Subject: Left arm for our prosthesis experiments

Dear colleagues,

We are a university group that studies how people control an artificial arm by muscle and nerve signals. We need a battery-powered left prosthetic arm, from the shoulder coupling to the fingertips, with 17 drives and 26 joints. We shall build ten a year. We want to log the angle of every driven joint, the torque at shoulder and elbow, and touch at the tips that pinch.

In size it should pass for a man's arm: 680 to 850 mm from the shoulder's axis to the fingertips, at most 115 mm across the upper arm and forearm, and 100 mm across the palm without the thumb. It may weigh 4.8 kg with its battery. It must lift 6.8 kg at full reach for a few seconds, turn any one arm or wrist joint at 120 degrees a second, and bend the elbow by 130 degrees. If the supply fails, the arm must not drop. The wearer needs a stop that works without software.

Our sockets have a flat face with six M4 screws on a 56.6 mm circle, and spring pins for supply and a CAN pair within 29 x 19 mm. Our chargers suit 22.2 V packs. The battery is changed during a session, without tools, and a blow of 2 kN over it must not reach the cells. Between sessions we take off the elbow and all below it, in five minutes. The arm works indoors and dry, under clothing, so nothing outside may catch.

We can spend about 60,000 euros an arm on parts and labour. A small precision machine shop will make it. It cannot pay for casting or injection dies, and has one fitter for assembly.

Kind regards,
The arm control group

# The design

**What a full hand asks of each joint**

1. *The load cases.* I take 302 mm from shoulder to elbow and 272 mm on to the wrist's flexion axis. A held handle lies 78 mm beyond that, so 652 mm from the shoulder. The payload asks 6.8 × 9.81 × 0.652 = 43 N m there. About 3.5 kg of moving arm, centred at 0.38 m, adds 13 N m: some 57 N m in all. The elbow needs about 28 N m. At the wrist the load's lever never passes 90 mm: 6.0 N m, or about 6.5 with the hand.

2. *Drives sit in their joints.* Cables from motors at the shoulder would make the moving arm lighter. But 28 N m at the elbow on a pulley of 30 mm radius is a pull of 0.9 kN, led over three moving joints, and the elbow could not come off quickly.

**Nearly 60 N m from a 65 mm drive**

3. *Two reductions.* A frameless motor of 50 mm gives 0.25 N m. A cycloidal stage of 43 to 1 alone would need 57 / (43 × 0.8) = 1.7 N m from it. So a friction planetary stage of 6.5 to 1 goes first: 0.25 × 6.49 × 43 × 0.8 = 56 N m rated, with 60 N m at peak. The motor turns at up to 5,600 rpm, where smooth rollers run quieter than teeth.

4. *One size for four joints.* The elbow could do with half the torque, but a size of its own means another set of programs, jigs and special bearings for ten arms a year. The price decides for one size, and the arm pays in mass.

5. *A roller clutch holds the load.* A brake on the cycloid's input would need 60 / 43 = 1.4 N m, and current whenever the joint moves. A two-way clutch of 28 × 6 mm bears 3 N m, takes no current, and locks when the motor stops driving.

6. *Two ways of mounting.* Flexion and humeral rotation lie in line with their links, in 60 mm sockets. Abduction and elbow lie across theirs, in forks. A single cheek would leave side loads to one thin output bearing; a second cheek, with its bearing 62 mm away, turns 57 N m into a pair of 0.9 kN forces.

**Three wrist axes in a forearm's width**

7. *A smaller drive.* Three large drives in a row would fill 197 mm. A 35 mm version, 48 mm long, gives 0.05 × 5.29 × 33 × 0.8 = 7.0 N m rated. For the few seconds of a lift it may give 8 N m, against the 6.5.

8. *Deviation by crank and link.* Its axis passes 6 mm from the axis of the flexion barrel, so a drive on it would have to stand outside the wrist. The drive lies 50 mm nearer the elbow and works through a 17 mm crank. At both ends of travel the lever is 17 × cos 30° = 14.7 mm, and 8 N m gives 540 N in the link.

**Nineteen hand joints from ten drives**

9. *Links for the outer joints.* A drive in every joint would add nine units of 14 g, and a unit of 16 mm diameter is thicker than an outer joint, whose cheeks are 13.8 mm deep. Each finger has one drive at the knuckle, and crossed links bend the rest. Two drives spread the fingers; four move the thumb.

10. *Steel where pins are small.* The knuckle is of alloy steel, because the long link's 3 mm stud is part of it. Phalanges are of aluminium 7075.

**Power and wires inside the arm**

11. *The bus runs through hollow shafts.* Cables outside would catch in clothing. A tube in each arm drive guards the wires, and clips or bonded grooves on both sides keep the twist, at most 108 degrees each way, off the crimps.

12. *The stop needs no firmware.* The power board keeps the supply on only while CAN frames run. A button on the back of the hand shorts that line.

13. *The elbow comes off by one ring.* A screwed flange would mean several small screws to undo and keep each time. An M70 × 1 union ring, locked by a single set screw, draws the elbow link onto four dogs instead, and one plug pair parts the bus.

14. *Nylon skins.* Carbon shells would be stiffer, but need moulds and hand work. The frames carry the load, so printed nylon serves everywhere but round the battery, and the price decides it.

**How ten arms a year are made**

- Drive housings, arm output flanges and nuts: turned from 7075 bar, so that bearing seats are cut in one line. The wrist's output flanges are of alloy steel, with their pins in one piece.
- Yokes, frames, wrist housing, phalanges, battery span: milled from 7075, with inside corners that a cutter can reach.
- Sun shafts, rollers, friction rings: bearing steel, hardened, then ground.
- Cycloid discs: bearing steel, with flanks wire-eroded after hardening, so that the quench cannot move them. Cycloid rings are cut from hard stock.
- Finger links: cut from stainless sheet. Wrist link: bronze sheet.
- Skins, clips and, for now, the battery tray: printed in PA12. The battery span is bonded into its nylon cover.
- Finger pads, sensing tips: rubber, from simple two-part moulds.
- Bought: motors, bearings, clutches, hand gear motors, battery, screws, dowels. The cylindrical roller bearings, clutches and hand gear motors are made to order.

**Order of assembly and service**

1. Ream the in-line housings together with their sockets and mark the pairs.
2. Build and test each large and wrist drive on the bench.
3. Join abduction drive, bracket, flexion drive and coupling, and bond the two halves of the shoulder cap over the bracket's screws with a few spots of glue.
4. Add yoke, rotator and upper arm shell, threading the bus as each joint closes.
5. Fit the union ring and rotator flange, then the elbow module.
6. Add forearm frame, shell, wrist rotator and wrist.
7. Build the hand on its palm frame, fit it, close the covers, and put in the battery.

For service, a hatch opens on the power board and its fuses; the hand's covers are screwed on, and the shoulder cap is prised off.

**Check against the brief**

- 17 drives, 26 joints: met.
- Length: met, 771 mm.
- Upper arm and forearm: met, about 102 mm at most, measured from corner to corner. Palm: met, about 90 mm.
- Mass 4.8 kg: missed; I estimate 5.2 kg, to be weighed; hand locks, 29 g for the battery tray's walls, the coupling band's cover and the sleeves at wrist and thumb come on top. A smaller elbow drive would save some of that: will the group pay for one, and how much over 4.8 kg will it take?
- 6.8 kg at full reach: to be tested. The shoulder's 57 N m, or about 58 with the extra mass, lies just over the rated torque and 3 % under the peak. Each 100 g that locks and sleeve add at the hand takes up to 0.1 × 9.81 × 0.652 = 0.6 N m more. If the finished arm asks more than 60 N m, it must lose mass, or the large drives be proved for a higher peak. If the load works 50 mm from the knuckles, the fingers hold 4 × 0.7 / 0.05 = 56 N without end, against 67 N of load, so a long hold heats their motors.
- 120 degrees a second: to be tested, as it takes the motors' full speed. Two arm joints at rated torque together fall to about 96.
- Elbow 130 degrees: met, 145.
- No drop without supply: met by clutches in all seven arm and wrist joints: 60 / 43 = 1.4 N m on clutches for 3 in the arm, 8 / 33 = 0.24 on 0.6 at the wrist. The hand has none, so its grip may loosen. Then 6.8 kg falls: finger and thumb drives need locks that hold without current and open by hand, and room for them has to be worked out.
- Stop without software: provided; cut-off time to be tested.
- Socket: met, six M4 threads on 56.6 mm and a 29 × 19 mm contact field.
- 22.2 V and change without tools: met, by a press latch.
- 2 kN over the battery: missed as drawn, by the tray's walls; to be tested once these are changed. A cover of nylon alone would bend with 2000 × 40 / 4 over 80 × 6.5² / 6, about 36 MPa, near what printed nylon bears. That margin is too thin over lithium cells, so a span of 7075 lies under 1 mm of nylon, for 13 cm³ × 1.8 g = 23 g more. In its middle it is 5.4 mm thick and bends with 2000 × 40 / 4 over 80 × 5.4² / 6, about 51 MPa. It is weakest at the edge of the foam's recess, 2 mm thick and 4.5 mm from its support: a blow there gives 2000 × 4.5 × 35.5 / 40 over 80 × 2² / 6, about 150 MPa, and 7075 bears over twice that. A blow near its edge puts nearly all on one nylon wall of the tray, 2.5 mm thick and 40 mm high. Hinged at both edges, it buckles at π² × 1700 × 80 × 2.5³ / 12 / 40², about 1.1 kN, and may press on the cells. The walls must be of 7075, for 16 cm³ × 1.8 g = 29 g more, and the test must strike there too.
- Elbow off in five minutes: to be tested.
- Nothing outside to catch: missed so far, to be tested once covered. The bus runs inside, but short wires cross open gaps at the wrist and the thumb's root, and three screw heads stand out on the coupling band and three on the wrist band. At the shoulder a smooth cap lies over six screw heads and four dowel ends, which would stand out by up to 1.7 mm, and over the flexion drive's waist. The screws in the upper arm shell's ears have low round heads, as cap heads would stand out 1.5 mm. The coupling band needs a cover that stays still with it as the arm turns and clears the wearer's socket, the wrist band countersunk screws, and wrist and thumb an elastic sleeve that leaves the stop button free. Both wrist joints must then stop short of their present ends, where the hand would nip it.
- Sensing: met; angles at every drive, gauges on the four large drives, touch in index and thumb.
- Ten a year without dies: met.
- 60,000 euros and one fitter: not costed or timed; quotes for the parts made to order and the fitter's hours on a first arm must settle both. One large drive size, printed skins and simple moulds serve it.

Further trade-offs: the pack stores only 22.2 × 1.4 = 31 Wh. The pinch is an estimated 26 N at peak. At the ends of both wrist joints the hand clears the wrist housing by less than 1 mm. Finger pivots are open to dirt.

**A grip that opens, a bare wrist and weak tray walls**

The model that follows still has no hand locks, and its coupling band, wrist and thumb's root are bare, with both wrist joints still running to their present ends. The battery tray's walls are still of nylon. These three hold up its release; the mass waits for the group's answer.

design.py (build123d, millimetres) builds the pieces and their assembly, and ends with product, the parts list, where each made piece names the folder of its shop programs. Its other words: bodies: what moves as one, the first standing still; joins: how the copies of a body hold; joints: a tree, each at 0 in the pose drawn; loops: pins that close a linkage; couples: gears, screws, belts and cables; order: each copy with the way it comes from, and how far; show: about six seconds of the product at work; stands: false if it is held, hung or bolted down; mounted: what a wall, door or bench holds; yearly: how many are made in a year; spec: the ratings, loads, sizes and flows of such a product; drives: what moves each axis; tools: tool points with their payload; harnesses: wires and cables with their ends, holds and runs, cut to length; tolerances: datums, sizes and fits that matter, by piece. Part 1 of 5:

FILE: design.py
"""Modular prosthetic limb, left arm: 17 drives and 26 joints from the shoulder coupling to the fingertips."""
import math
from functools import cache
from types import SimpleNamespace

from build123d import *


def polar(r, angle):
    return r * math.cos(math.radians(angle)), r * math.sin(math.radians(angle))


def ring_of(r, count, start=0):
    return [polar(r, start + 360 * k / count) for k in range(count)]


# ---------------------------------------------------------------- fits and threads
PRESS = 0.02  # a shaft over its hole
OVERSIZE = 0.01  # a ground pin over its reamed hole; it goes in with retaining compound
SEAT = 0.006  # a bearing ring over its seat, M6
JOURNAL = 0.004  # a ground shaft over its bearing's bore, k5; the bearings have C3 clearance, and go in with retaining compound
EASE = 0.02  # play of a bearing ring that must not be squeezed, and is bonded
BOND = 0.04  # a shaft under its hole, for retaining compound
RUN = 0.04  # a pin under the hole that turns on it
SLIP = 0.06  # a spigot under its socket
DOWEL_SLIP = 0.04  # a reamed hole over the size of the dowel that slips into it, so that a pair of them goes in
LEAD = 0.3  # lead-in chamfers
FLOAT = 0.2  # end float of discs, rollers and links
PITCH = {1.6: 0.35, 2: 0.4, 2.5: 0.45, 3: 0.5, 4: 0.7}  # ISO 261, coarse
CLEAR = {1.6: 1.8, 2: 2.2, 2.5: 2.7, 3: 3.2, 4: 4.3}  # ISO 273, fine

# ---------------------------------------------------------------- drives, in two sizes
# Each lies along z with its output face on z = 0: output bearing, cycloidal stage, back-drive clutch,
# friction planetary stage, frameless motor, controller. Bearings are (bore, outside, width).
ARM = SimpleNamespace(
    name="Arm", od=65, waist=54.5, tail=60, nut=62, nut_pitch=0.5, nut_w=4, main=(50, 61, 5),
    screw=3, screws=6, screw_r=22.5, screw_depth=6.5, dowel=(4, 8), dowel_seat=4.5, dowel_r=21.5, dowel_angle=15,
    pilot=36, pilot_h=1.5, well=26, dish_depth=4, pin=5, pins=6, pin_r=18, pin_l=16,
    needles=44, needle=(2.5, 8.5), needle_r=28, throw=0.4, discs=2, cam=(12, 18, 4), journal=(10, 15, 4),
    clutch=28, clutch_w=6, plate=2, carrier=2.8, sun=8.2, roller=18.4, squeeze=0.035, roller_w=5, axle=4, axle_l=8, ring_seat=50, wall=4,
    stator=50, stack=8, coils=4, stator_bore=35, air=0.6, rotor_bore=26, slots=18, poles=20, torque=0.25, peak=60,
    bore=5.6, tube=5, tube_bore=4.4, back=52, board_screw=2, board_r=23, board_hole=10, plug_room=5.5, lead_r=19.2,
    steady=(7, 4), mouthpiece=8, magnet=11, sensor_r=7.6, clip=(3, 0.9, 3), clip_at=(8.6, 6, 215))
WRIST = SimpleNamespace(
    name="Wrist", od=35, waist=35, tail=35, nut=32, nut_pitch=0.5, nut_w=3, main=(20, 31, 5),
    screw=2.5, screws=4, screw_r=7.25, screw_depth=4.7, dowel=(2.5, 6), dowel_seat=3.8, dowel_r=7.25, dowel_angle=0,
    pilot=8, pilot_h=1.2, well=6.2, dish_depth=2, pin=3.5, pins=10, pin_r=9.4,
    needles=34, needle=(1.5, 3.5), needle_r=13.9, throw=0.25, discs=1, cam=(8, 12, 3.5), journal=(6, 10, 3),
    clutch=18, clutch_w=5, plate=1.5, carrier=1.8, sun=5.6, roller=9.2, squeeze=0.02, roller_w=3, axle=2, axle_l=5, ring_seat=27, wall=2.8,
    stator=29, stack=7, coils=2, stator_bore=20, air=0.3, rotor_bore=15, slots=12, poles=14, torque=0.05, peak=8,
    bore=4, tube=3.6, tube_bore=3, back=31, board_screw=1.6, board_r=13.2, board_hole=7, plug_room=4.2, lead_r=11.2,
    steady=(4.8, 3), mouthpiece=6, magnet=8.5, sensor_r=6.35, nose=36, clip=(1.9, 0.55, 2.4), clip_at=(4.9, 5.4, -70))
# A wrist motor gives its rated torque with 12 kPa in an air gap 19.7 across and 7 long, which a shut housing bears without end.
DRIVE_BOARD = 1  # thickness of the controllers
SENSOR_ROOM = 3  # between end bell and controller
MAGNET_T, MAGNET_GAP = 2, 0.3  # the joint's angle magnet, under the controller
CODE_R, CODE_GAP = 7.95, 1.8  # track of the rotor's code wheel, under the controller
MOUTHPIECE_H, MOUTHPIECE_SEAT = 1.7, 0.6  # on both ends of a wire tube
CLIP_WALL = 0.8  # a bus clip is (bore, slit, length), and stands on its controller at (x, y, heading)
# A cycloid disc of 60 HRC rolls on hardened needles, which are sorted to it in steps of 0.002.
# At rated torque their contact bears 1.7 GPa in the arm and 2 GPa in the wrist, about what a roller bearing runs at.
FLANK_PLAY, NEEDLE_PLAY, PIN_PLAY = 0.005, 0.01, 0.04  # of a disc at the needles, across their pockets, and across its pin holes
TIP_ROOM, POCKET_FLOOR, PIN_ROOT = 0.08, 1.1, 0.2  # of the ring over a disc's teeth; under the needles; radius at the foot of a wrist flange's pins
CLUTCH_DOG, CLUTCH_SLOT = (2, 1.2), 2.8  # width and height of the input hub's dogs; the slots in which they have their lost motion
LIP = 0.8  # shoulder behind a bearing
COLLAR = 3  # shoulder and collar of an output bearing, over its bore
EFFICIENCY, MOTOR_EFFICIENCY = 0.8, 0.8  # of both stages and the clutch; of a motor with its bridge
VOLTS, JOINT_SPEED = 22.2, 120
for d in (ARM, WRIST):
    d.mouth = 0.5
    d.z_main = d.mouth + d.nut_w
    d.z_ring = d.z_main + d.main[2]
    d.z_web = d.z_ring + 1
    d.z_discs = [d.z_web + FLOAT + k * (d.cam[2] + 2 * FLOAT) for k in range(d.discs)]
    d.z_plate = d.z_discs[-1] + d.cam[2] + FLOAT
    d.z_carrier = d.z_plate + d.clutch_w + 2 * FLOAT
    d.z_rollers = d.z_carrier + d.carrier + FLOAT
    d.z_wall = d.z_rollers + d.roller_w + FLOAT
    d.z_stack = d.z_wall + d.wall + 0.6 + d.coils
    d.z_bell = d.z_stack + d.stack + d.coils + 0.6
    d.z_rear = d.z_bell + 1.2 - LIP - d.journal[2]
    d.z_board = d.z_bell + 1.2 + SENSOR_ROOM
    d.z_magnet = d.z_board - MAGNET_GAP - MAGNET_T
    d.z_shaft = d.z_magnet - MAGNET_GAP
    d.length = d.z_board + DRIVE_BOARD + d.plug_room
    d.diode = (d.journal[0], d.clutch, d.clutch_w)
    d.clutch_hub = d.journal[0] + 3
    d.pin_hole = d.pin + 2 * d.throw + PIN_PLAY
    d.clip_h = d.clip[0] / 2 + CLIP_WALL
    d.orbit = (d.sun + d.roller) / 2
    d.roller_bore = d.axle + 0.1  # a roller finds its own place between sun and ring
    d.friction_ratio = 2 + 2 * d.roller / d.sun  # 6.5 and 5.3 to 1
    d.cycloid_ratio = d.needles - 1  # 43 and 33 to 1
    d.rated = round(d.torque * d.friction_ratio * d.cycloid_ratio * EFFICIENCY, 1)  # 56 and 7 N m
    d.amps = round(d.rated * math.radians(JOINT_SPEED) / EFFICIENCY / MOTOR_EFFICIENCY / VOLTS, 1)  # 8.2 and 1 A at rated torque and full speed
DRIVES = {"Arm": ARM, "Wrist": WRIST}
NOSE = ARM.z_plate + ARM.plate + 1.5  # length of a large drive's gear end
TAIL_L, TAIL_SCREW_AT, TAIL_SCREWS = 11.5, 5.5, (30, 90, 150, 210, 270, 330)  # spigot at the back of a drive in line with its link
# Four radial dowels take the torque and the arm's bending: 720 N each at most. Their ends stand out, to be drawn by.
# Their holes are reamed through socket and spigot together while the housing is still empty, and the two are marked as a pair.
TAIL_DOWELS, TAIL_DOWEL, TAIL_DOWEL_END = (60, 120, 240, 300), (4, 8), 1.5
SOCKET_HOLES = {**dict.fromkeys(TAIL_SCREWS, CLEAR[3]), **dict.fromkeys(TAIL_DOWELS, TAIL_DOWEL[0])}
PAD_R, PAD_OFF, PAD_W, PAD_PITCH = 35, 8, 28, (16, 14)  # side pad of a drive that lies across its link
PAD_WIRE = 15.5  # from the pad's screws to its cable hole
WAIST_RIBS, WAIST_RIB_R, WAIST_RIB = (105, 225), 28, 4  # along such a drive, for the screws on the far side of its back cover: angles, radius, width
COVER, BACK_COVER_SCREWS = 1.2, [(29.5, 1.5), (24, -17.5), *(polar(WAIST_RIB_R, angle) for angle in WAIST_RIBS)]  # back cover of such a drive
COVER_BOSS = (24, 0.5)  # inside that cover, behind its stub and clear of the motor's leads: diameter, height
HALF_FORK = (ARM.length + COVER + 0.3) / 2  # from its middle to the cheeks of its fork
PAD_SCREWS = [(-PAD_OFF + u * PAD_PITCH[0] / 2, v * PAD_PITCH[1] / 2) for u in (-1, 1) for v in (-1, 1)]  # (round the drive, along it)
PAD_DOWELS, PAD_DOWEL, PAD_DOWEL_SEAT = [(-PAD_OFF, -6), (1, 16)], (5, 10), 6.2  # they take the twist on the pad, 2.5 kN each at peak torque
GAUGE, GAUGE_FLAT, GAUGE_Z, GAUGE_GROOVE = (7, 10, 1.6), 26.9, 44, 3.2  # strain gauges that feel a large drive's torque in its housing
PAD_GAUGE, PAD_GAUGE_HOLE = (29.5, -PAD_OFF - PAD_W / 2, 35), 50

# ---------------------------------------------------------------- skeleton
AXIS_HEIGHT, UPPER_ARM, FOREARM = 48, 302, 266
WRIST_OFFSET = 6  # from the deviation axis to the flexion axis
AXES = {
    "shoulder flexion": (-40, 175, 0), "shoulder abduction": (0, 160, 0), "humeral rotation": (-45, 90, 9), "elbow": (0, 145, 117.5),
    "wrist rotation": (-90, 90, 30), "wrist deviation": (-15, 45, 0), "wrist flexion": (-60, 60, 0),
    "index flexion": (0, 100, 35), "middle flexion": (0, 100, 23), "ring flexion": (0, 100, 13), "little flexion": (0, 100, 13),
    "index spread": (-18, 2, 2), "little spread": (8, 28, 21),
    "thumb opposition": (5, 105, 70), "thumb base": (-80, -20, -50), "thumb middle": (0, 60, 47), "thumb tip": (0, 60, 4)}
POSE = {joint: angles[2] for joint, angles in AXES.items()}

# ---------------------------------------------------------------- shoulder coupling
COUPLING_D, HUB_T, RING_T = 69, 4.5, 4.5
COUPLING_HOLES = ring_of(28.3, 12, 12)
COUPLING_SCREWS, SOCKET_SCREWS = COUPLING_HOLES[::2], COUPLING_HOLES[1::2]  # the ring's own M2.5; M4 threads for the wearer's socket
CONTACT_BOARD_D, CONTACT_BOARD_T, COUPLING_BORE = 50.6, 1.2, 50.8
CONTACT_FIELD, POWER_BAR, SIGNAL_PAD = (29, 19), (27, 5.5), (7, 1.6)
POWER_BARS, SIGNAL_PADS = [(0, 5.8), (0, -5.8)], [(x, y) for x in (-10, -0.5) for y in (1.3, -1.3)]
BAND_D, BAND_W, BAND_SLIT, BAND_SCREW_X = 74, 8, (4, 7), -39.5
KEY_NOTCH = (8, 43)  # across the middle of the band's key: diameter, place of its centre
COUPLING_CLIP = (-5, 5, -40)  # on the back of the contact board
BAND_PINS, BAND_PIN_Z = (205, 239), 6.7  # screws that fix the band's still end to the ring

# ---------------------------------------------------------------- shoulder and upper arm
SOCKET, SOCKET_DEPTH, SOCKET_FLOOR = 66, TAIL_L - 0.5, 5  # takes a drive's spigot
SHOULDER_CAP_D = 73  # over the screw heads and dowel ends of the shoulder's socket
GROMMET_HOLE = 7  # where the bus passes a wall
CHEEK, ELBOW_CHEEK, IDLER_T, CAP_D, CAP_T, CAP_CHAMFER = 4.5, 5.5, 5, 66, 3, 1.2
BRIDGE, BRIDGE_W = (33.5, 42), 28  # joins the cheeks of a fork, from its axis
IDLER_SCREWS = [(37.8, -8), (37.8, 8)]
GROOVE_W, GROOVE_FLOOR, YOKE_GROOVE = 4.4, 0.9, 30  # the bus's way across a cheek
ROTATOR_X = 155  # the humeral rotator's output face
EAR_Z, EAR_SEAT, EAR_SCREWS, HUB_CAP_D = 44.5, 46.3, (-10, 10), 26
SHELL_WALL, SHELL_NOTCH, SHELL_END = 1.8, 42, 151.5
SHELL_ROWS = [(-16, -47, 47, -47.5, 47.5, 2.5, 2.5), (35, -48, 48, -48, 48, 2.4, 2.4), (62, -47, 47, -48, 48, 2.2, 2.2), (82, -45, 45, -47, 47, 2.1, 2.1),
              (104, -42, 42, -42.5, 42.5, 2, 2), (126, -38.5, 38.5, -38.5, 38.5, 2, 2), (153, -37.5, 37.5, -37.5, 37.5, 2, 2)]
EAR_OUTLINE = [(-14.5, 14, 12), (-8, 22.7, 4), (7, 23.4, 22), (23, 34, 20), (SHELL_NOTCH, 60)]  # from above; it ends the ears at a rim about 1 thick
UNION_D, UNION, UNION_THREAD = 74, (152, 168), 70  # M70 x 1
UNION_RECESS, UNION_SPANNER, UNION_LOCK = 6.5, (-45, 45), 2.2  # behind its lip: plain bore, holes for a pin spanner DIN 1810 B 68-75, set screw
ROTATOR_FLANGE, ROTATOR_RIM, DOG_H, LINK_BORE = 4, UNION_THREAD - 1.4, 2.5, 65
ROTATOR_CLIP = (19, 0, 90)  # between two screws of that flange
DOGS = {0: 16, 90: 12, 180: 12, 270: 12}  # angle and width; the wide one lets the elbow on in one way only

# ---------------------------------------------------------------- elbow link
LINK_START, LINK_END, LINK_FOOT = ROTATOR_X + ROTATOR_FLANGE, UPPER_ARM - PAD_R, 6
LINK_ROWS = [(UNION[1] + 0.3, -37, 37, -37, 37, 2, 2), (184, -37, 37, -36.5, 37, 2, 2), (204, -35, 35, -32, 31, 2.1, 2.5), (228, -30, 30, -27.5, 18, 2.5, 3.2),
             (249, -27, 27, -25.5, 8, 3.2, 3.8), (258, -29, 29, -25, 7.5, 3.6, 4), (LINK_END, -32.5, 32.5, -24.5, 7.5, 4, 4)]
# Its hollow is milled in steps (x of the floor, half width, z0, z1, corner radius)
LINK_HOLLOW = [(200, 31.5, -30.5, 30.5, 30), (208, 31, -28.5, 26.5, 27), (216, 29.5, -27, 22.5, 24), (224, 28, -25.5, 18, 20.5), (232, 26.5, -24.5, 13.5, 17),
               (240, 25, -23.5, 9, 14), (248, 22.5, -23, 6, 12), (LINK_END - LINK_FOOT, 19.5, -22.5, 5, 10.5)]
LINK_FLUTE, LINK_FLUTE_AT, LINK_FLUTE_SLOPE = 23, (262, 44, 4), 32  # hollows that run down each side toward the elbow

# ---------------------------------------------------------------- forearm
FOREARM_D, FOREARM_FLAT, FOREARM_SCOOP, FOREARM_END, FOREARM_WALL = 77, 28.5, (104, 129), 181.5, 1.6
PANEL_W, PANEL_END, PANEL_GAP = 46, 170, 0.5
TAB_W, TAB_END, ELBOW_CLOCK = 21, 35, 90
FRAME_BASE, FRAME_TOP, FRAME_W, FRAME_Y, FRAME_WEB, FRAME_WALL = 48, 175.5, 49, (-19, 23), (10, 12), 2.2
FRAME_SCREWS = [(x, y) for x in (-9, 9) for y in (-14, 18)]
CUFF_SCREWS = [(x, y) for x in (-16.5, 16.5) for y in (-15.5, 15.5)]
SHELL_SCREWS = [(-8, 45), (12, 45)]
BATTERY, BATTERY_AT = (37, 38, 82), (0, 55)  # 6 cells stacked toward the cover, 22.2 V, 1.4 Ah
POWER_BOARD, POWER_BOARD_AT, POWER_SCREWS = (36, 56, 1.6), (14.5, 92), [(x, z) for x in (-14, 14) for z in (-24, 24)]
HATCH, HATCH_SEAT = (20, 60, 132), 31.6  # over the power board: half width, from, to; seat of its screws
BOARD_SCREWS, HATCH_SCREWS = POWER_SCREWS[::3], POWER_SCREWS[1:3]  # the hatch's screws pass through the board
TRAY_FLOOR, TRAY_W, TRAY_RIM = 1, 42.8, -30  # keeps the battery off the frame; the cover bears on the rims of its walls
BATTERY_PAD, SWELL_ROOM = (30, 76, 4), 3  # foam in the cover, and the room that it leaves the pack
SPAN_SKIN, SPAN_W, SPAN_AT = 1, 42, (54.6, 137.1)  # metal span in the cover: nylon over it; width; from, to
CUFF_SEAM, COVER_SEAM, CUFF_NOTCH = 175, 45.5, (-49, 169, 3.5)  # second seam round the cuff; seam across the cover; notch beside it: angle, place, size
FRAME_WINDOW = (-9, 11, 140, 164)  # for lightness
COVER_POCKET, COVER_POCKET_DEPTH = (4.5, 13, -35.5, -31.2), 3.5  # two in the elbow yoke take the battery cover's tongues
LATCH_W, LATCH_T, LATCH_GAP, LATCH_BEND = 16, 1.5, 3.6, -27  # the cover's U-shaped press latch: width, leg, between the legs, y of the bend
LATCH_TRAVEL, CATCH, STRIKER_Y = 2, 0.8, -33.5
COVER_LEDGES, LEDGE_ARC = (238, 288), 14  # under the cover's wrist end
SEAM = (0.6, 0.4)  # width and depth of the seams round the shell's cuff and in the palm
ELBOW_LUGS, ELBOW_LUG = (47, 133), (38, 13)  # on the yoke's rim, each side of the cap's tab: angles; reach and width
GUARD_RIBS = (3, 9)  # across the point of the elbow
BAND_STUDS = (-100, -82, -64)
CLASP, CLASP_T, CLASP_H = (-91, -56), 1, 5
CUFF_D, CUFF_T, CUFF_HUB, WRIST_BAND_D, WRIST_BAND_H, WRIST_BASE = 75, 2.5, 62, 68, 6.5, 191

# ---------------------------------------------------------------- wrist, from the deviation axis
WRIST_FOOT, WRIST_FLOOR, WRIST_WEB = WRIST_BASE - FOREARM, 5, 2.4
WRIST_ROWS = [(WRIST_FOOT, -33.5, 33, -33, 34, 2.1, 2.4), (-67, -33.5, 35, -33, 34.5, 2.2, 2.8), (-48, -32.5, 33, -32, 34.5, 2.6, 2.9),
              (-28, -31.5, 31, -31, 34.5, 2.9, 3), (-12, -33.5, 30, -30.5, 34.5, 2.9, 3.1), (10, -36, 30, -30.5, 34.5, 2.9, 3.1)]
WRIST_ROOM = [(-28.5, -13, 8.2), (-23.5, -25, 8.2), (16, -25, 9), (27, -14, 9), (27, 20, 9), (20, 29.8, 9), (-20, 29.8, 9), (-28.5, 19, 9)]
WRIST_CLIP = (-14, 0, 180)  # on the housing's floor
FOOT_STEP = (30.5, 4)  # under the saddle's screws: place of its face, height
LUG_R, LUG_TOP, LUG_Y = 8.5, 7.4, (-29, -25, 29.8, 33.3)
DEVIATOR_Z, DEVIATOR_FACE, SADDLE_X, SADDLE_W = -50.3, -19, 27, 20
SADDLE_SCREWS = [(y, z) for y in (-6.5, 6.5) for z in (-65, -29)]
SLEEVE_D, CUFF_SLEEVE = 38.4, 39.4  # round a wrist drive, and round its nose
CRANK_R, CRANK_T, WRIST_LINK_T, TRUNNION_ARM_T = 17, 3, 2, 5.5
CRANK_ANGLE = -sum(AXES["wrist deviation"][:2]) / 2  # square to the link in the middle of the range: 14.7 mm of lever and 540 N at its ends
CRANK_PIN, CRANK_JOURNAL = 4, 4.5
PIVOT_HEAD, PIVOT_L, PIVOT_SEAT = (9.4, 1.2), 8.5, WRIST.journal[0] - PRESS
# Along the deviation axis a bronze washer on each trunnion bears on its lug, 3 MPa at 200 N; the washers are faced to this end play
TRUNNION, TRUNNION_SHOULDER, PIVOT_WASHER, PIVOT_PLAY = 7.8, 9.8, (14, 2), 0.04
FLEXOR_FACE, FLEXOR_CLOCK, BARREL_CLOCK = 24, 15, 18
BARREL_SCREW_X = -16.4  # its tip keys the flexion drive in the trunnion ring

# ---------------------------------------------------------------- palm, from the flexion axis: x to the little finger, y to the back
PALM_OUTLINE = [(-8, 22.5), (8, 22.5), (22, 22.5), (31, 24), (36, 32), (39, 46), (41, 60), (39, 73), (31, 82), (20, 91), (5, 97), (-10, 99), (-22, 97), (-32, 90),
                (-42, 86), (-47.5, 80), (-48.5, 68), (-48.5, 52), (-48, 38), (-45, 28), (-37, 23), (-24, 22.5)]
PALM_ROWS = [(-17.5, 16), (-17, 9), (-15, 3.5), (-11, 0.7), (-4, 0), (6, 0), (13, 0.5), (17.4, 2.8), (19.3, 9), (19.8, 18)]  # (y, drawn in by)
PALM_EDGE = [(-55, 68), (-45, 77.7, 8), (-26, 79, 4), (-21.5, 92.5, 6), (-7, 92.5, 5), (-3, 87.8, 4), (14.5, 86.5, 6), (19, 75.5, 4), (55, 62)]  # scalloped under the fingers
PALM_WALL, PALM_SEAM, PALM_FLOOR = 1.4, -10.5, -13.8
PALM_POSTS, PALM_POST = [(-25.2, 73), (-3.9, 82), (18.3, 71), (22, 41)], (3, 7)  # they take a grasp from the cover to the frame
PLATE_Y, BOSS_Y, BRACKET_T, BRACKET_R = (2.6, 6.6), 10, 6, 12  # the rated load gives about 100 MPa
PLATE_OUTLINE = [(-40, 27, 4), (FLEXOR_FACE + BRACKET_T, 25), (FLEXOR_FACE + BRACKET_T, 33, 5.5), (36.5, 46, 5), (38, 56, 5), (37, 66), (14, 83.2), (5, 89.8), (-8, 93, 3), (-21, 93, 3), (-26, 80, 3), (-44, 73), (-44, 40, 5)]
KNUCKLES = {"index": (-36, 91.5), "middle": (-14.5, 105), "ring": (7, 100.5), "little": (28.5, 85)}
SPREAD_ARM = 18.5  # from a spread axis to its knuckle
TAIL_Y, TAIL_W, TAIL_HOLE = (-2, 1), 16, (5.5, 12.5)  # of a knuckle
RING_SPREAD = 8
COVER_SCREWS, BACK_SCREWS = [(-12, 36), (20, 28)], [(-40, 33), (32.3, 46)]
COVER_SEAT, BACK_SEAT, HEEL_SCREWS, BUTTON_AT = -11, 12.6, [(-3, 17), (0, -9.2)], (-19, 32.5)
HEEL_END, HEEL_FRONT = 22, -8.5  # the heel cap narrows toward this corner, to pass the wrist housing's rim with both wrist joints at their ends
SIDE_SCREW = (32.2, -4.5, 28.5)  # holds the back shell's flank to the bracket
BUTTON_H, BUTTON_GUARD = 5, (9, 12, 19.2)  # a rim stands 1 mm over the button: bore, outside, top
PALM_PAD_SEAMS = [(-50, -14, 47.5, 42), (45, 14.5, 32, 26)]  # round the thumb's root and round the heel: x from, x to, z along it, z of its end
SPREAD_LEADS = {"index": -35, "little": 180}  # the way their motor leads leave
# A grasp tilts a spreading knuckle onto a thrust washer, and hangs its tail on a flanged guide that runs in a slot of the plate, 190 N on each
GUIDE_D, GUIDE_FLANGE, THRUST_D = 3.4, (6, 1), 16.6
# A spread drive stops on a shoulder in the frame. Its knuckle is then measured, and the shims under washer and guide are picked in steps of 0.05 for this play each way
SPREAD_PLAY, WASHER_SHIM, GUIDE_SHIM = 0.05, (10, 16, 0.2), (2.2, 4, 0.2)
GUIDE_L = PLATE_Y[1] + SPREAD_PLAY + GUIDE_FLANGE[1] - TAIL_Y[1] - GUIDE_SHIM[2]
GUIDES = {"index": (0, *AXES["index spread"][:2]), "ring": (-1, -3, 15), "little": (1, *AXES["little spread"][:2])}  # side of the tail, from, to
PALM_BOARDS = {"index spread": (-27, 49.2, 0), "little spread": (4.5, 52, 0), "thumb base": (-11, 49.5, 180), "thumb opposition": (5.5, 34, 90)}
PLATE_WINDOWS = [(-24, -5, 60, 70), (-41.5, -35, 42, 55.5), (12, 17, 51, 57)]  # for the bus
INTERFACE_BOARD, PROCESSOR_BOARD, MAIN_BOARD_T, BOARD_TILT = (28, 28), (21, 24), 0.8, 15
PROCESSOR_CORNER = 3  # cut off where the wrist's back lug dips in, with the hand bent back and deviated
INTERFACE_AT, PROCESSOR_AT = (-19, 12.4, 42), (11.5, 9.6, 39.5)
INTERFACE_SOCKETS = {"little": (-8.4, 10.5, 180, False), "ring": (0, 10.5, 180, False), "middle": (8.4, 10.5, 180, False), "index": (10.5, 3, 90, False),
                     "index spread": (10.5, -5.2, 90, False), "little spread": (-4.2, 10.5, 180, True), "thumb": (4.2, 10.5, 180, True)}  # x, y, angle, underside

# ---------------------------------------------------------------- digits: along z, bending about x toward -y
MINI_D, MINI_L, MINI_NOSE, MINI_HUB, MINI_HUB_L, MINI_STEP = 16, 12.5, (14.5, 1.2), 10, 3.5, 0.4  # the small drives, as large as the knuckles hold
MINI_SCREW, MINI_THREAD, MINI_DOWEL, MINI_DOWEL_SEAT = 3, 2.8, 3.2, 2.1  # radius and depth of each; the two dowels take the torque, 375 N each at peak
MINI_LEADS_AT, LEAD_SLOT = 5.5, (2.6, 8.6)  # their leads, from the output face; width and depth of the slot for these, open to a cup's mouth
# Their motor has an outer rotor on a stator of 12 x 4, with 3 kPa in the air gap at rated torque and 11 kPa at peak.
MINI_TORQUE, MINI_RATIO, MINI_EFFICIENCY = (0.0029, 0.0099), {"Finger": 341, "Planetary": 352}, 0.7  # 0.7 and 2.4 N m at the output
IDLER_BORE = 10.2  # the ring finger's bush
CUP_R, PIN, DIGIT_BOARD, TIP_BOARD = 8.9, 2, (14, 18, 0.8), (7, 8, 0.8)
DIGIT_PADS = {"J1": (-3.2, -7.6), "J2": (3.2, -7.6), "J3": (-2.4, 7.6), "J4": (4.6, 7.6)}  # bus in, bus out, motor, fingertip
LINK_T, LINK_EYE = 1.2, 2.2  # thickness, and an eye's diameter over its pin's
# The long link is thicker, and hardened; it turns on a dowel and on the knuckle's tempered stud, with 36 MPa at rated torque; at the peak of 550 N, 120 MPa on them and 190 MPa across an eye
LONG_LINK_T, LONG_LINK_EYE, LINK_PIN = 1.5, 5, 3
DRUM_GROOVES, DRUM_GROOVE = (-4.5, -1, 3), (1.6, 0.15)  # round a knuckle's cup: places; radius and depth
PIVOT_PAD, PIVOT_PAD_OFF = 4.6, 0.8  # carries an axle across the gap in which a link runs, set off to the side away from the link
RELIEF_R, RELIEF_SWING = 1.6, 108  # where a link's pin swings through a tongue
# length, half width, half gap (output side, other side), back, tongue (x0, x1), tongue radius, start of the back, the drive's output face, length of the pivot pin
PROXIMAL = SimpleNamespace(length=42, half=8.7, gap=(-7.1, 7.1), back=8, tongue=(-4.7, 5.4), end=6.8, start=7.6, face=-8.7, pivot=4)
MIDDLE = SimpleNamespace(length=27, half=8.8, gap=(-6.1, 7.1), back=7.6, tongue=(-4.7, 4.3), end=6.3, start=5.6)
DISTAL = SimpleNamespace(length=23, half=7.8, gap=(-6.1, 6.1), back=7.3, wall=(7.2, 9), start=5.2)
DRIVEN_CHEEK, FLARE = 1.9, (10.4, 13, 19)  # on a drive's output; a finger's is set out round the cup: end of its hollow, start and end of its slope
CHEEK_R, CHEEK_END, BELLY, ROOF, ROUND = 6.9, 7.2, -4.5, 2.4, 4.5
# Crossed four-bar links: (stud radius, stud angle, pin radius, pin angle, link length)
FIRST_LINK, SECOND_LINK = (4.5, 33, 4.5, 46, 41.6), (4, 27, 4.5, 46, 26.6)
THUMB = SimpleNamespace(half=10.4, gap=(-8.5, 8.5), back=9, wall=(9.2, 11.2), start=7, length=30, face=-8.5, pivot=5)
THUMB_AT, THUMB_BASE, METACARPAL, THUMB_PROXIMAL = (-27, -11, 32), 24, 40, 35
THUMB_CUP, THUMB_LEADS = (THUMB.face + MINI_STEP, THUMB.face + MINI_STEP + MINI_L + 1), -1.5
THUMB_SQUARE = Location(Plane((0, 0, THUMB_BASE), x_dir=(0, -1, 0), z_dir=(-1, 0, 0)))  # the second thumb axis, on the base
MOUNT_SCREWS = [(THUMB_AT[0] + u, THUMB_AT[2] + 1.6) for u in (-5.5, 5.5)]
FINGER_LEADS = 240  # where the motor leads leave a knuckle
TANG, TANG_Y = (7.4, 2.4, 8.4), 0.8  # inside a fingertip
SENSOR_ROOMS = [(2.8, TANG[2] + 0.5), (4, 3.6)]  # over the fingertip board's chips, and over its wires
# Accelerometer, pressure cell, their capacitors and the pull-ups of their bus on that board: x, y, width, length, height
TIP_CHIPS = {"U1": (-1.5, 1.9, 2, 2, 1), "U2": (1.4, 1.9, 2, 2, 0.76), "C1": (-1.5, 0.1, 1, 0.5, 0.5), "C2": (1.4, 0.1, 1, 0.5, 0.5),
             "R1": (-1.5, -0.9, 1, 0.5, 0.35), "R2": (1.4, -0.9, 1, 0.5, 0.35)}
TIP_SEAM = 4  # runs over each tip, between its pad and its back
FINGERTIP_ROWS = [(DISTAL.wall[1], -7.8, 7.8, -7.6, 7.3, 2.5, 2.9), (14, -7.7, 7.7, -7.9, 7, 2.3, 2.5), (18.5, -6.8, 6.8, -7, 5.9, 2.1, 2.2),
                  (21.8, -4.4, 4.4, -4.6, 3.6, 2, 2), (DISTAL.length + 0.4, -1, 1, -1.4, 0.6, 2, 2)]
THUMB_TIP_ROWS = [(THUMB.wall[1], -THUMB.half, THUMB.half, -9, 9, 2.6, 3.4), (18, -9.7, 9.7, -9, 8.8, 2.3, 2.7), (24, -8, 8, -6.8, 8, 2.1, 2.3), (28.2, -5, 5, -3, 6.2, 2, 2),
                  (THUMB.length, -1, 1, 1, 3, 2, 2)]
GRIP_PAD_D, GRIP_PAD_AT = 13, Pos(0, -4.3, 16.4) * Rot(72, 0, 0)


# ================================================================ sketches and features that many pieces share
UP = (Align.CENTER, Align.CENTER, Align.MIN)
DOWN = (Align.CENTER, Align.CENTER, Align.MAX)
CUT, KEEP = Mode.SUBTRACT, Mode.INTERSECT


def across_x(x):
    """Sketch plane with coordinates (y, z); it extrudes toward +x."""
    return Plane.YZ.offset(x)


def across_y(y):
    """Sketch plane with coordinates (x, z); it extrudes toward -y."""
    return Plane.XZ.offset(-y)


def across_z(z):
    return Plane.XY.offset(z)


def facing(at, out):
    return Location(Plane(at, z_dir=out))


def outline(plane, points):
    """A closed sketch through points (u, v), or (u, v, corner radius)."""
    with BuildSketch(mode=Mode.PRIVATE) as sketch:
        with BuildLine():
            Polyline([p[:2] for p in points], close=True)
        make_face()
        for p in points:
            if len(p) > 2:
                fillet(sketch.vertices().sort_by_distance((*p[:2], 0))[0], p[2])
    face = sketch.sketch.face()
    return plane * (face if face.normal_at().Z > 0 else -face)


def panel(plane, u0, u1, v0, v1, r=0):
    return outline(plane, [(u, v, r)[:3 if r else 2] for u, v in ((u0, v0), (u1, v0), (u1, v1), (u0, v1))])


def turned(*steps):
    """Half section of a turned piece through (diameter, z), or (diameter, z, chamfer)."""
    corners, points = [Vector(s[0] / 2, s[1]) for s in steps], []
    for k, (corner, step) in enumerate(zip(corners, steps)):
        if len(step) > 2:
            points += [corner + (corners[j % len(steps)] - corner).normalized() * step[2] for j in (k - 1, k + 1)]
        elif (corner - corners[k - 1]).length > 1e-6:
            points.append(corner)
    return outline(Plane.XZ, [(p.X, p.Y) for p in points])


def disc(plane, dia, u=0, v=0):
    with BuildSketch(mode=Mode.PRIVATE) as sketch:
        with Locations((u, v)):
            Circle(dia / 2)
    return plane * sketch.sketch.face()


def closed_curve(plane, points):
    return plane * Face(Wire([Edge.make_spline([Vector(p) for p in points], periodic=True, parameters=list(range(len(points) + 1)))]))


def evenly(rows, count):
    """Rows at even steps, on curves that pass through the given rows and never overshoot them."""
    steps = [math.hypot(b[0] - a[0], max(abs(v - u) for u, v in zip(a[1:5], b[1:5]))) for a, b in zip(rows, rows[1:])]
    rates = [[(v - u) / h for u, v in zip(a, b)] for a, b, h in zip(rows, rows[1:], steps)]
    slopes = [rates[0], *([2 * p * q / (p + q) if p * q > 0 else 0 for p, q in zip(a, b)] for a, b in zip(rates, rates[1:])), rates[-1]]
    for i in range(count):
        s, k = i * sum(steps) / (count - 1), 0
        while k < len(steps) - 1 and s > steps[k]:
            s, k = s - steps[k], k + 1
        t, h = s / steps[k], steps[k]
        yield [(1 + 2 * t) * (1 - t) ** 2 * a + t * (1 - t) ** 2 * h * p + t * t * (3 - 2 * t) * b + t * t * (t - 1) * h * q
               for a, b, p, q in zip(rows[k], rows[k + 1], slopes[k], slopes[k + 1])]


def sections(rows, across=across_z, wall=0, count=14):
    """Loft sections from rows (place, u0, u1, v0, v1, fullness toward v0, fullness toward v1); 2 is an ellipse, 6 nearly square."""
    faces = []
    for at, u0, u1, v0, v1, *full in evenly(rows, count):
        points = []
        for c, s in ring_of(1, 24, 270):
            n = full[s > 0]
            r = (abs(c) ** n + abs(s) ** n) ** (-1 / n)
            points.append(((u0 + u1) / 2 + r * c * ((u1 - u0) / 2 - wall), (v0 + v1) / 2 + r * s * ((v1 - v0) / 2 - wall)))
        faces.append(closed_curve(across(at), points))
    return faces


def drill(at, out, dia, depth):
    with Locations(facing(at, out)):
        Cylinder(dia / 2, depth, align=DOWN, mode=CUT)


def tap(at, out, size, depth):
    """A blind thread, with its core hole two pitches deeper."""
    drill(at, out, size, depth)
    drill(at, out, size - PITCH[size], depth + 2 * PITCH[size])


def ream(at, out, dia, depth):
    """A blind hole for a pin, with its pilot hole a little deeper."""
    drill(at, out, dia, depth)
    drill(at, out, dia - 0.2, depth + 0.6)


def countersink(at, out, size, depth, above=0):
    """Clearance hole and seat for an ISO 10642 head."""
    drill(at, out, CLEAR[size], depth)
    with Locations(facing(at, out)):
        Cone(size / 2, 1.12 * size, 0.62 * size, align=DOWN, mode=CUT)
        if above:
            Cylinder(1.12 * size, above, align=UP, mode=CUT)


def counterbore(seat, out, size, depth, head, above):
    drill(seat, out, CLEAR[size], depth)
    drill(Vector(seat) + Vector(out).normalized() * above, out, head, above)


def bush(bore, outside, length, lead=LEAD):
    with BuildPart() as part:
        revolve(turned((bore, 0), (outside, 0, lead), (outside, length, lead), (bore, length)), Axis.Z)
    return part.part


# ================================================================ standard parts
@cache
def make_screw(standard, size, length):
    head = {"ISO4762": [({1.6: 3, 2: 3.8, 2.5: 4.5, 3: 5.5, 4: 7}[size], z, *c) for z, c in ((0, ()), (size, (0.1 * size,)))],
            "ISO7380": [(1.88 * size, 0), (1.88 * size, 0.08 * size), (1.5 * size, 0.36 * size), (0.8 * size, 0.55 * size)],
            "ISO7045": [(2 * size, 0), (2 * size, 0.36 * size), (1.25 * size, 0.8 * size)],
            "ISO10642": [(2.24 * size, 0)]}[standard]
    neck, top = -0.62 * size * (standard == "ISO10642"), head[-1][1]
    with BuildPart() as screw:
        revolve(turned((0, -length), (size, -length, 0.12 * size), (size, neck), *head, (0, top)), Axis.Z)
        with BuildSketch(across_z(top)):
            RegularPolygon(0.36 * size, 6)
        extrude(amount=-0.45 * size, mode=CUT)
    return screw.part


@cache
def make_set_screw(size, length):
    with BuildPart() as screw:
        revolve(turned((0, -length), (size, -length, 0.12 * size), (size, 0), (0, 0)), Axis.Z)
        with BuildSketch():
            RegularPolygon(0.29 * size, 6)
        extrude(amount=-0.4 * size, mode=CUT)
    return screw.part


@cache
def make_dowel(dia, length):
    return bush(0, dia, length, 0.1 * dia)


@cache
def make_needle_set(size):
    """The needles of one cycloid ring, all of one sorting group."""
    d = DRIVES[size]
    dia, length = d.needle
    with BuildPart() as needles:
        with PolarLocations(d.needle_r, d.needles):
            add(bush(0, dia, length, 0.1))
    return needles.part


@cache
def make_shim(bore, outside, thickness):
    with BuildPart() as shim:
        Cylinder(outside / 2, thickness, align=UP)
        Hole(bore / 2)
    return shim.part


@cache
def make_bearing_ring(size, outer):
    bore, outside, width = size
    pitch, ridge, mid = (bore + outside) / 2, (outside - bore) / 12, width / 2
    seat, land = (outside, pitch + 0.2) if outer else (bore, pitch - 0.2)
    with BuildPart() as ring:
        revolve(turned((land, 0), (seat, 0, 0.15), (seat, width, 0.15), (land, width), (land, mid + ridge), (land + 2 * ridge, mid), (land, mid - ridge)), Axis.Z)
    return ring.part


# ================================================================ drives
def housing_bore(d):
    """The inside of a drive housing from its back to its mouth: end bell, stator, rotor bearing, friction ring, gear stack, nut."""
    relief, seat = d.z_main - 1.2, d.journal[1] - SEAT
    return [(d.back, d.length, LEAD), (d.back, d.z_bell), (d.stator + BOND, d.z_bell), (d.stator + BOND, d.z_stack), (d.stator - 2, d.z_stack),
            (d.stator - 2, d.z_wall + d.wall), (seat, d.z_wall + d.wall, LEAD), (seat, d.z_wall + LIP), (d.journal[1] - 1.2, d.z_wall + LIP),
            (d.journal[1] - 1.2, d.z_wall), (d.ring_seat, d.z_wall), (d.ring_seat, d.z_plate + d.plate, LEAD), (d.main[1], d.z_plate + d.plate),
            (d.main[1], d.z_main + 0.3), (d.nut + 0.2, d.z_main + 0.3), (d.nut + 0.2, relief), (d.nut, relief), (d.nut, d.mouth)]


def arm_housing_section(*tail):
    return turned((ARM.od, ARM.mouth, 0.5), (ARM.od, NOSE), (ARM.waist, NOSE), *tail, *housing_bore(ARM))


@cache
def make_inline_housing():
    """Shoulder flexion and humeral rotation: held by the spigot at its back."""
    with BuildPart() as housing:
        start, spigot = ARM.length - TAIL_L, ARM.tail - SLIP
        revolve(arm_housing_section((ARM.waist, start), (spigot, start), (spigot, ARM.length, 0.5)), Axis.Z)
        for angles, dia in ((TAIL_SCREWS, 3), (TAIL_DOWELS, TAIL_DOWEL[0])):
            for angle in angles:
                drill((*polar(ARM.tail / 2, angle), ARM.length - TAIL_SCREW_AT), (*polar(1, angle), 0), dia, 4.5)
        half = GAUGE_GROOVE / 2  # a flat for the gauges; their lead runs under the socket's wall and in at the back
        extrude(panel(across_x(GAUGE_FLAT), -7, 7, GAUGE_Z - 7, GAUGE_Z + 9), 5, mode=CUT)
        extrude(panel(across_x(GAUGE_FLAT), -half, half, GAUGE_Z, ARM.length), 5, mode=CUT)
        extrude(panel(across_x(ARM.back / 2 - 1), -half, half, ARM.length - 5, ARM.length + 5, half - 0.05), 5, mode=CUT)
    return housing.part


@cache
def make_cross_housing():
    """Shoulder abduction and elbow: held by a pad on its side, through which the bus reaches the controller."""
    slot = (-PAD_OFF - 3.5, -PAD_OFF + 3.5)
    with BuildPart() as housing:
        with BuildSketch(across_z(NOSE)) as pad:
            Circle(ARM.waist / 2)
            add(panel(Plane.XY, 0, PAD_R, -PAD_OFF - PAD_W / 2, -PAD_OFF + PAD_W / 2))
            with Locations([polar(WAIST_RIB_R, angle) for angle in WAIST_RIBS]):
                Circle(WAIST_RIB / 2)
            fillet([v for v in pad.vertices() if abs(math.hypot(v.X, v.Y) - ARM.waist / 2) < 0.01], 5.2)
        extrude(amount=ARM.length - NOSE)
        drill((0, 0, ARM.length), (0, 0, 1), ARM.waist - 1, ARM.length)
        revolve(arm_housing_section((ARM.waist, ARM.length)), Axis.Z)
        extrude(panel(across_x(PAD_R), *slot, HALF_FORK + PAD_WIRE - 3.5, ARM.length - 1, 2.2), -7.5, mode=CUT)
        extrude(panel(across_x(PAD_R), *slot, ARM.length - 5.6, ARM.length - 1, 2.2), -13, mode=CUT)
        for y, z in PAD_SCREWS:
            tap((PAD_R, y, HALF_FORK + z), (1, 0, 0), 4, 7.1)
        for y, z in PAD_DOWELS:
            ream((PAD_R, y, HALF_FORK + z), (1, 0, 0), PAD_DOWEL[0], PAD_DOWEL_SEAT)
        drill((*PAD_GAUGE[:2], PAD_GAUGE_HOLE), (0, -1, 0), 3, PAD_W / 2)  # for the gauges' lead
        for x, y in BACK_COVER_SCREWS:
            tap((x, y, ARM.length), (0, 0, 1), 2, 4)
    return housing.part


@cache
def make_torque_gauge():
    """A full bridge of foil gauges with its terminals, under a cover coat."""
    with BuildPart() as gauge:
        with BuildSketch():
            RectangleRounded(*GAUGE[:2], 1)
        extrude(amount=GAUGE[2])
    return gauge.part


@cache
def make_drive_sleeve():
    """Fills the waist of a cross housing."""
    with BuildPart() as sleeve:
        bore, inside, rib = ARM.waist + 0.2, ARM.od - 4, 3
        revolve(turned((bore, NOSE), (ARM.od, NOSE), (ARM.od, ARM.length), (bore, ARM.length), (bore, ARM.length - rib), (inside, ARM.length - rib - 1),
                       (inside, NOSE + rib + 1), (bore, NOSE + rib)), Axis.Z)
        extrude(panel(across_x(0), -PAD_OFF - PAD_W / 2 - 0.3, -PAD_OFF + PAD_W / 2 + 0.3, 0, ARM.length), PAD_R, mode=CUT)
        extrude(outline(across_z(NOSE), [(0, 0), *(polar(ARM.od / 2 - 1.6, angle) for angle in (-66, -45, 10, 22))]), ARM.length, mode=CUT)
        for angle in WAIST_RIBS:
            left, right = (polar(ARM.waist / 2, angle + side * 13) for side in (1, -1))
            extrude(outline(across_z(NOSE), [(0, 0), right, (*polar(WAIST_RIB_R + 2.8, angle), WAIST_RIB / 2 + 0.3), left]), ARM.length, mode=CUT)
    return sleeve.part


@cache
def make_back_cover():
    """Closes a cross housing; its stub carries the fork's idle cheek, so it is of steel and screwed down all round."""
    stub, spigot = ARM.journal[0] + JOURNAL, ARM.back - BOND
    with BuildPart() as cover:
        revolve(turned((0, 0), (spigot - 2, 0), (spigot - 2, -0.9), (spigot, -0.9, LEAD), (spigot, 0), (ARM.od, 0), (ARM.od, COVER), (11.6, COVER),
                       (11.6, COVER + 0.3), (stub, COVER + 0.3), (stub, COVER + 4, LEAD), (0, COVER + 4)), Axis.Z)
        extrude(disc(Plane.XY, COVER_BOSS[0]), -COVER_BOSS[1])
        for x, y in BACK_COVER_SCREWS:
            countersink((x, y, COVER), (0, 0, 1), 2, COVER)
    return cover.part


@cache
def make_wrist_drive_housing():
    """The shoulder behind its nose sets its depth in cuff plate and saddle; in the trunnion ring a screw's tip keys it."""
    d = WRIST
    with BuildPart() as housing:
        revolve(turned((d.nose - BOND, d.mouth, LEAD), (d.nose - BOND, d.z_ring), (d.od - BOND, d.z_ring), (d.od - BOND, d.length, LEAD), *housing_bore(d)), Axis.Z)
        drill((*polar(d.od / 2, 180 - BARREL_CLOCK), FLEXOR_FACE - BARREL_SCREW_X), (*polar(1, 180 - BARREL_CLOCK), 0), 2.6, 3)
        extrude(panel(across_z(d.length), 10, d.od, -7, 7), -4, mode=CUT)  # the bus leaves here
    return housing.part


@cache
def make_wrist_drive_cap():
    """A light press fit, prised off at the housing's notch."""
    spigot = WRIST.back + 2 * PRESS
    with BuildPart() as cap:
        revolve(turned((0, 0), (spigot - 2, 0), (spigot - 2, -0.9), (spigot, -0.9, LEAD), (spigot, 0), (WRIST.od, 0), (WRIST.od, COVER, 0.5), (0, COVER)), Axis.Z)
    return cap.part


@cache
def make_bearing_nut(size):
    """Clamps the gear stack; its lip runs close to the collar and keeps the grease in."""
    d = DRIVES[size]
    land, lip = d.main[1] - 4, d.main[0] + COLLAR + 0.4
    with BuildPart() as nut:
        revolve(turned((lip, 0), (d.nut, 0, 0.4), (d.nut, d.nut_w, 0.4), (land, d.nut_w), (land, 1.5), (lip, 1.5)), Axis.Z)
        for x, y in ring_of((lip + d.nut - 0.4) / 4, 2):
            drill((x, y, 0), (0, 0, -1), 1.5, 0.6)  # for a pin spanner
    return nut.part


@cache
def make_output_flange(size):
    """A pilot centres the next link, and two dowels take its torque: 1.4 kN each in the arm and 550 N in the wrist at peak.
    The arm's output pins are pressed in. The wrist's are in one piece with a steel flange, and bend with 220 MPa at rated torque."""
    d = DRIVES[size]
    seat, dish, nose = d.z_web - d.journal[2], d.pilot_h + FLOAT, d.pilot - SLIP
    pilot = [(d.well, dish), (d.pilot, dish), (d.pilot, 0, LEAD)] if d is ARM else [(d.well, -d.pilot_h, LEAD), (nose, -d.pilot_h, LEAD), (nose, 0)]
    with BuildPart() as flange:
        revolve(turned((d.main[0] - EASE, 0, LEAD), (d.main[0] - EASE, d.z_ring), (d.main[0] + COLLAR, d.z_ring), (d.main[0] + COLLAR, d.z_web),
                       (d.journal[1] - SEAT, d.z_web, LEAD), (d.journal[1] - SEAT, seat), (d.journal[1] - 1.2, seat), (d.journal[1] - 1.2, seat - 0.3),
                       (d.tube + BOND, seat - 0.3), (d.tube + BOND, d.dish_depth), (d.well, d.dish_depth), *pilot), Axis.Z)
        for x, y in output_screws(d):
            tap((x, y, 0), (0, 0, -1), d.screw, d.screw_depth)
        for x, y in output_dowels(d):
            ream((x, -y, 0), (0, 0, -1), d.dowel[0], d.dowel_seat)
        for x, y in output_pins(d):
            if d is ARM:
                ream((x, y, d.z_web), (0, 0, 1), d.pin, d.z_web + d.pin_l + FLOAT - d.z_plate)
            else:
                extrude(disc(across_z(d.z_web), d.pin, x, y), d.z_plate - FLOAT - d.z_web)
                fillet(flange.edges(Select.LAST).filter_by(GeomType.CIRCLE).sort_by(Axis.Z)[0], PIN_ROOT)
    return flange.part


@cache
def make_bearing_collar(size):
    """Shuts the output bearing's inner ring in against the flange's shoulder; the next link bears on it."""
    d = DRIVES[size]
    return bush(d.main[0] - EASE + BOND, d.main[0] + COLLAR, d.z_main)


def output_screws(d, clock=0):
    return ring_of(d.screw_r, d.screws, clock + 180 / d.screws)


def output_dowels(d, clock=0):
    """As they lie on the link that faces the flange."""
    return ring_of(d.dowel_r, 2, clock - d.dowel_angle)


def output_pins(d):
    return ring_of(d.pin_r, d.pins)


@cache
def make_cycloid_ring(size):
    """Each needle turns in grease in a pocket that wraps it by more than half, between the pocket's floor and the clutch plate."""
    d = DRIVES[size]
    high, bore = d.z_plate - d.z_ring, 2 * (d.needle_r + 2 * d.throw + TIP_ROOM) - d.needle[0]
    with BuildPart() as ring:
        revolve(turned((bore, 0, LEAD), (d.main[1] - EASE, 0, LEAD), (d.main[1] - EASE, high, LEAD), (bore, high)), Axis.Z)
        with BuildSketch(across_z(POCKET_FLOOR)):
            with PolarLocations(d.needle_r, d.needles):
                Circle((d.needle[0] + NEEDLE_PLAY) / 2)
        extrude(amount=high, mode=CUT)
    return ring.part


def cycloid_point(d, angle):
    """The path of a needle's centre as the disc sees it, moved in by the needle's radius and the backlash."""
    path = Vector(polar(d.needle_r, angle)) - Vector(polar(d.throw, d.needles * angle))
    normal = Vector(polar(d.needle_r, angle)) - Vector(polar(d.throw * d.needles, d.needles * angle))
    return path - normal.normalized() * (d.needle[0] / 2 + FLANK_PLAY)


@cache
def make_cycloid_disc(size):
    """Its flanks are wire-eroded after hardening, and polished."""
    d = DRIVES[size]
    tooth = 360 / d.cycloid_ratio
    with BuildPart() as disc:
        with BuildSketch():
            with BuildLine():
                for k in range(d.cycloid_ratio):
                    Spline([cycloid_point(d, tooth * (k + j / 24)) for j in range(25)])
            make_face()
            Circle((d.cam[1] - SEAT) / 2, mode=CUT)
            with Locations(output_pins(d)):
                Circle(d.pin_hole / 2, mode=CUT)
            if d is ARM:
                with PolarLocations(17.5, d.pins, 180 / d.pins):
                    Circle(4.4, mode=CUT)  # for lightness
        extrude(amount=d.cam[2])
    return disc.part


@cache
def make_eccentric(size):
    """Hollow shaft with one cam for each disc, half a turn apart."""
    d = DRIVES[size]
    front, rear = d.z_web - d.journal[2], d.z_plate + FLOAT + d.clutch_w / 2 - 0.1
    with BuildPart() as shaft:
        pilot, hub, inside_cam = d.journal[0] + JOURNAL, d.journal[0] + PRESS, d.z_discs[0] + 1
        revolve(turned((0, front), (pilot, front, LEAD), (pilot, inside_cam), (hub, inside_cam), (hub, rear, LEAD), (0, rear)), Axis.Z)
        for k, z in enumerate(d.z_discs):
            with Locations((d.throw * (-1) ** k, 0, z - FLOAT * k)):
                Cylinder((d.cam[0] + JOURNAL) / 2, d.cam[2] + FLOAT * (d.discs - 1), align=UP)
        drill((0, 0, rear), (0, 0, 1), d.bore, rear)
    return shaft.part

@cache
def make_clutch_plate(size):
    d = DRIVES[size]
    with BuildPart() as plate:
        revolve(turned((d.clutch + BOND, 0), (d.main[1] - BOND, 0), (d.main[1] - BOND, d.plate, LEAD), (d.clutch + 3, d.plate),
                       (d.clutch + 3, d.clutch_w), (d.clutch + BOND, d.clutch_w, LEAD)), Axis.Z)
    return plate.part


@cache
def make_clutch_output(size):
    """Sits on the eccentric; turned from there, it wedges its rollers against the outer ring."""
    d = DRIVES[size]
    with BuildPart() as ring:
        add(make_bearing_ring(d.diode, False))
        drill((0, 0, d.clutch_w), (0, 0, 1), d.clutch_hub + 0.1, d.clutch_w / 2)
        extrude(panel(across_z(d.clutch_w), -d.clutch, d.clutch, -CLUTCH_SLOT / 2, CLUTCH_SLOT / 2), -CLUTCH_DOG[1] - 0.1, mode=CUT)
    return ring.part


@cache
def make_clutch_input(size):
    """Sits on the roller carrier; within their lost motion its dogs free the rollers, and then drive the inner ring."""
    d = DRIVES[size]
    reach = (d.journal[0] + d.clutch) / 4 - 0.3
    with BuildPart() as hub:
        extrude(disc(across_z(d.clutch_w), d.clutch_hub), 0.1 - d.clutch_w / 2)
        extrude(panel(across_z(d.clutch_w), -reach, reach, -CLUTCH_DOG[0] / 2, CLUTCH_DOG[0] / 2), -CLUTCH_DOG[1])
        drill((0, 0, d.clutch_w), (0, 0, 1), d.journal[0], d.clutch_w)
    return hub.part


@cache
def make_roller_carrier(size):
    d = DRIVES[size]
    stub, rim = -d.clutch_w / 2 - FLOAT + 0.1, 2 * d.orbit + 2 * d.axle
    with BuildPart() as carrier:
        revolve(turned((d.bore, stub), (d.journal[0] + PRESS, stub, LEAD), (d.journal[0] + PRESS, 0), (rim, 0), (rim, d.carrier), (d.bore, d.carrier)), Axis.Z)
        for x, y in ring_of(d.orbit, 3):
            drill((x, y, d.carrier), (0, 0, 1), d.axle, d.carrier)
    return carrier.part


@cache
def make_friction_roller(size):
    """Sorted to its sun and ring, and squeezed between them, which gives the grip; the housing is warmed to put it in."""
    d = DRIVES[size]
    return bush(d.roller_bore, d.roller + d.squeeze, d.roller_w)


@cache
def make_friction_ring(size):
    d = DRIVES[size]
    track, width = d.sun + 2 * d.roller, d.roller_w + 2 * FLOAT
    with BuildPart() as ring:
        revolve(turned((track, 0, LEAD), (d.ring_seat - BOND, 0), (d.ring_seat - BOND, width, LEAD), (track, width)), Axis.Z)
    return ring.part


@cache
def make_rotor_shaft(size):
    """Its front end is the sun of the friction stage."""
    d = DRIVES[size]
    end, (seat, depth) = d.z_shaft, d.steady
    with BuildPart() as shaft:
        revolve(turned((d.bore, d.z_rollers), (d.sun, d.z_rollers, LEAD), (d.sun, d.z_wall + 0.4), (d.journal[0] + JOURNAL, d.z_wall + 0.4),
                       (d.journal[0] + JOURNAL, end, 0.15), (seat, end), (seat, end - depth), (d.bore, end - depth)), Axis.Z)
    return shaft.part


@cache
def make_tube_bush(size):
    """In the back of the rotor shaft, it steadies the wire tube's free end."""
    d = DRIVES[size]
    return bush(d.tube + 0.1, d.steady[0] - BOND, d.steady[1], 0.15)


@cache
def make_rotor_hub(size):
    """Carries the magnet ring, and spaces the inner rings of the two rotor bearings."""
    d = DRIVES[size]
    front, bore, neck, seat = d.z_wall + LIP + d.journal[2], d.journal[0] + BOND, d.journal[0] + 1.7, d.rotor_bore - BOND
    z0, z1 = d.z_stack + 1, d.z_stack + d.stack - 1
    with BuildPart() as hub:
        revolve(turned((bore, front), (neck, front), (neck, z0), (seat, z0, LEAD), (seat, z1, LEAD), (neck, z1), (neck, d.z_rear), (bore, d.z_rear)), Axis.Z)
    return hub.part


@cache
def make_end_bell(size):
    """The rear rotor bearing is bonded in where the rotor sets it, free of end load; the bell carries and cools the controller on its rim."""
    d = DRIVES[size]
    web, rim = d.z_bell + 1.2, 2 * d.board_r - 2 * d.board_screw
    with BuildPart() as bell:
        revolve(turned((d.journal[1] + EASE, d.z_rear, LEAD), (d.journal[1] + 3, d.z_rear), (d.journal[1] + 3, d.z_bell), (d.back - BOND, d.z_bell, LEAD),
                       (d.back - BOND, d.z_board), (rim, d.z_board), (rim, web), (d.journal[1] - 1.2, web), (d.journal[1] - 1.2, web - LIP + FLOAT),
                       (d.journal[1] + EASE, web - LIP + FLOAT)), Axis.Z)
        extrude(panel(across_z(d.z_bell), -d.lead_r - 2.4, -d.lead_r + 1.3, -4.2, 4.2, 1.1), d.z_board - d.z_bell, mode=CUT)  # clears the phase leads and their pads
        for x, y in ring_of(d.board_r, 2, 90):
            drill((x, y, d.z_board), (0, 0, 1), d.board_screw, d.z_board - d.z_bell)
    return bell.part


@cache
def make_wire_tube(size):
    """Turns with the output: it guards the bus wires from the rotor, and brings the joint's angle back to the controller."""
    d = DRIVES[size]
    with BuildPart() as tube:
        Cylinder(d.tube / 2, d.z_magnet + MAGNET_T - d.dish_depth + 2 * MOUTHPIECE_SEAT, align=UP)
        Hole(d.tube_bore / 2)
    return tube.part


@cache
def make_tube_mouthpiece(size):
    """A nylon bell mouth that keeps the wires off the tube's cut edge."""
    d = DRIVES[size]
    bore, seat, rim = d.tube_bore / 2, (d.tube + 0.1) / 2, d.mouthpiece / 2
    with BuildPart() as mouth:
        revolve(outline(Plane.XZ, [(seat, 0), (rim, 0), (rim, MOUTHPIECE_H, LEAD), (bore, MOUTHPIECE_H, 1), (bore, MOUTHPIECE_SEAT), (seat, MOUTHPIECE_SEAT)]), Axis.Z)
    return mouth.part


@cache
def make_bus_clip(size):
    """Ends the stretch in which the bus twists. The wires are pressed through its slit one by one, and it closes on their bundle, which runs along x."""
    d = DRIVES[size]
    (bore, slit, length), half = d.clip, d.clip_h
    with BuildPart() as clip:
        with BuildSketch(Plane.YZ):
            Circle(half)
            add(panel(Plane.XY, -half, half, -half, 0))
            Circle(bore / 2, mode=CUT)
            add(outline(Plane.XY, [(-slit / 2, 0), (slit / 2, 0), (slit / 2, half - LEAD), (slit / 2 + LEAD, half), (-slit / 2 - LEAD, half), (-slit / 2, half - LEAD)]), mode=CUT)
        extrude(amount=length / 2, both=True)
    return clip.part


@cache
def make_drive_controller(size):
    d = DRIVES[size]
    with BuildPart() as board:
        with BuildSketch():
            Circle(d.back / 2 - 0.2)
            Circle(d.board_hole / 2, mode=CUT)
            with Locations(ring_of(d.board_r, 2, 90)):
                Circle(CLEAR[d.board_screw] / 2, mode=CUT)
            if d is ARM:
                add(disc(Plane.XY, 4, -d.lead_r), mode=CUT)  # the thick phase leads come up here, and are soldered from above
        extrude(amount=DRIVE_BOARD)
    return board.part


@cache
def make_stator(size):
    d = DRIVES[size]
    inner, outer, top = d.stator_bore + 1, d.stator - 3.2, d.stack + d.coils
    with BuildPart() as stator:
        revolve(turned((d.stator_bore, 0), (inner, 0), (inner, -d.coils, 0.6), (outer, -d.coils, 0.6), (outer, 0), (d.stator, 0), (d.stator, d.stack),
                       (outer, d.stack), (outer, top, 0.6), (inner, top), (inner, d.stack), (d.stator_bore, d.stack)), Axis.Z)
        with Locations((0, 0, -d.coils), (0, 0, top)):
            with PolarLocations((inner + outer) / 4, d.slots, 180 / d.slots):
                Box((outer - inner) / 2 + 1, 0.6, d.coils * 1.5, mode=CUT)  # between the coils
    return stator.part


@cache
def make_rotor(size):
    d = DRIVES[size]
    outer = d.stator_bore / 2 - d.air
    with BuildPart() as rotor:
        with BuildSketch():
            Circle(outer)
            Circle(d.rotor_bore / 2, mode=CUT)
            with PolarLocations(outer, d.poles):
                Rectangle(outer - d.rotor_bore / 2, 0.4, mode=CUT)  # between the magnets
        extrude(amount=d.stack)
    return rotor.part


@cache
def make_joint_magnet(size):
    """The only magnet near the controller: its sensor sees 110 mT along the radius and 45 mT across it."""
    d = DRIVES[size]
    return bush(d.tube + BOND, d.magnet, MAGNET_T, 0.1)
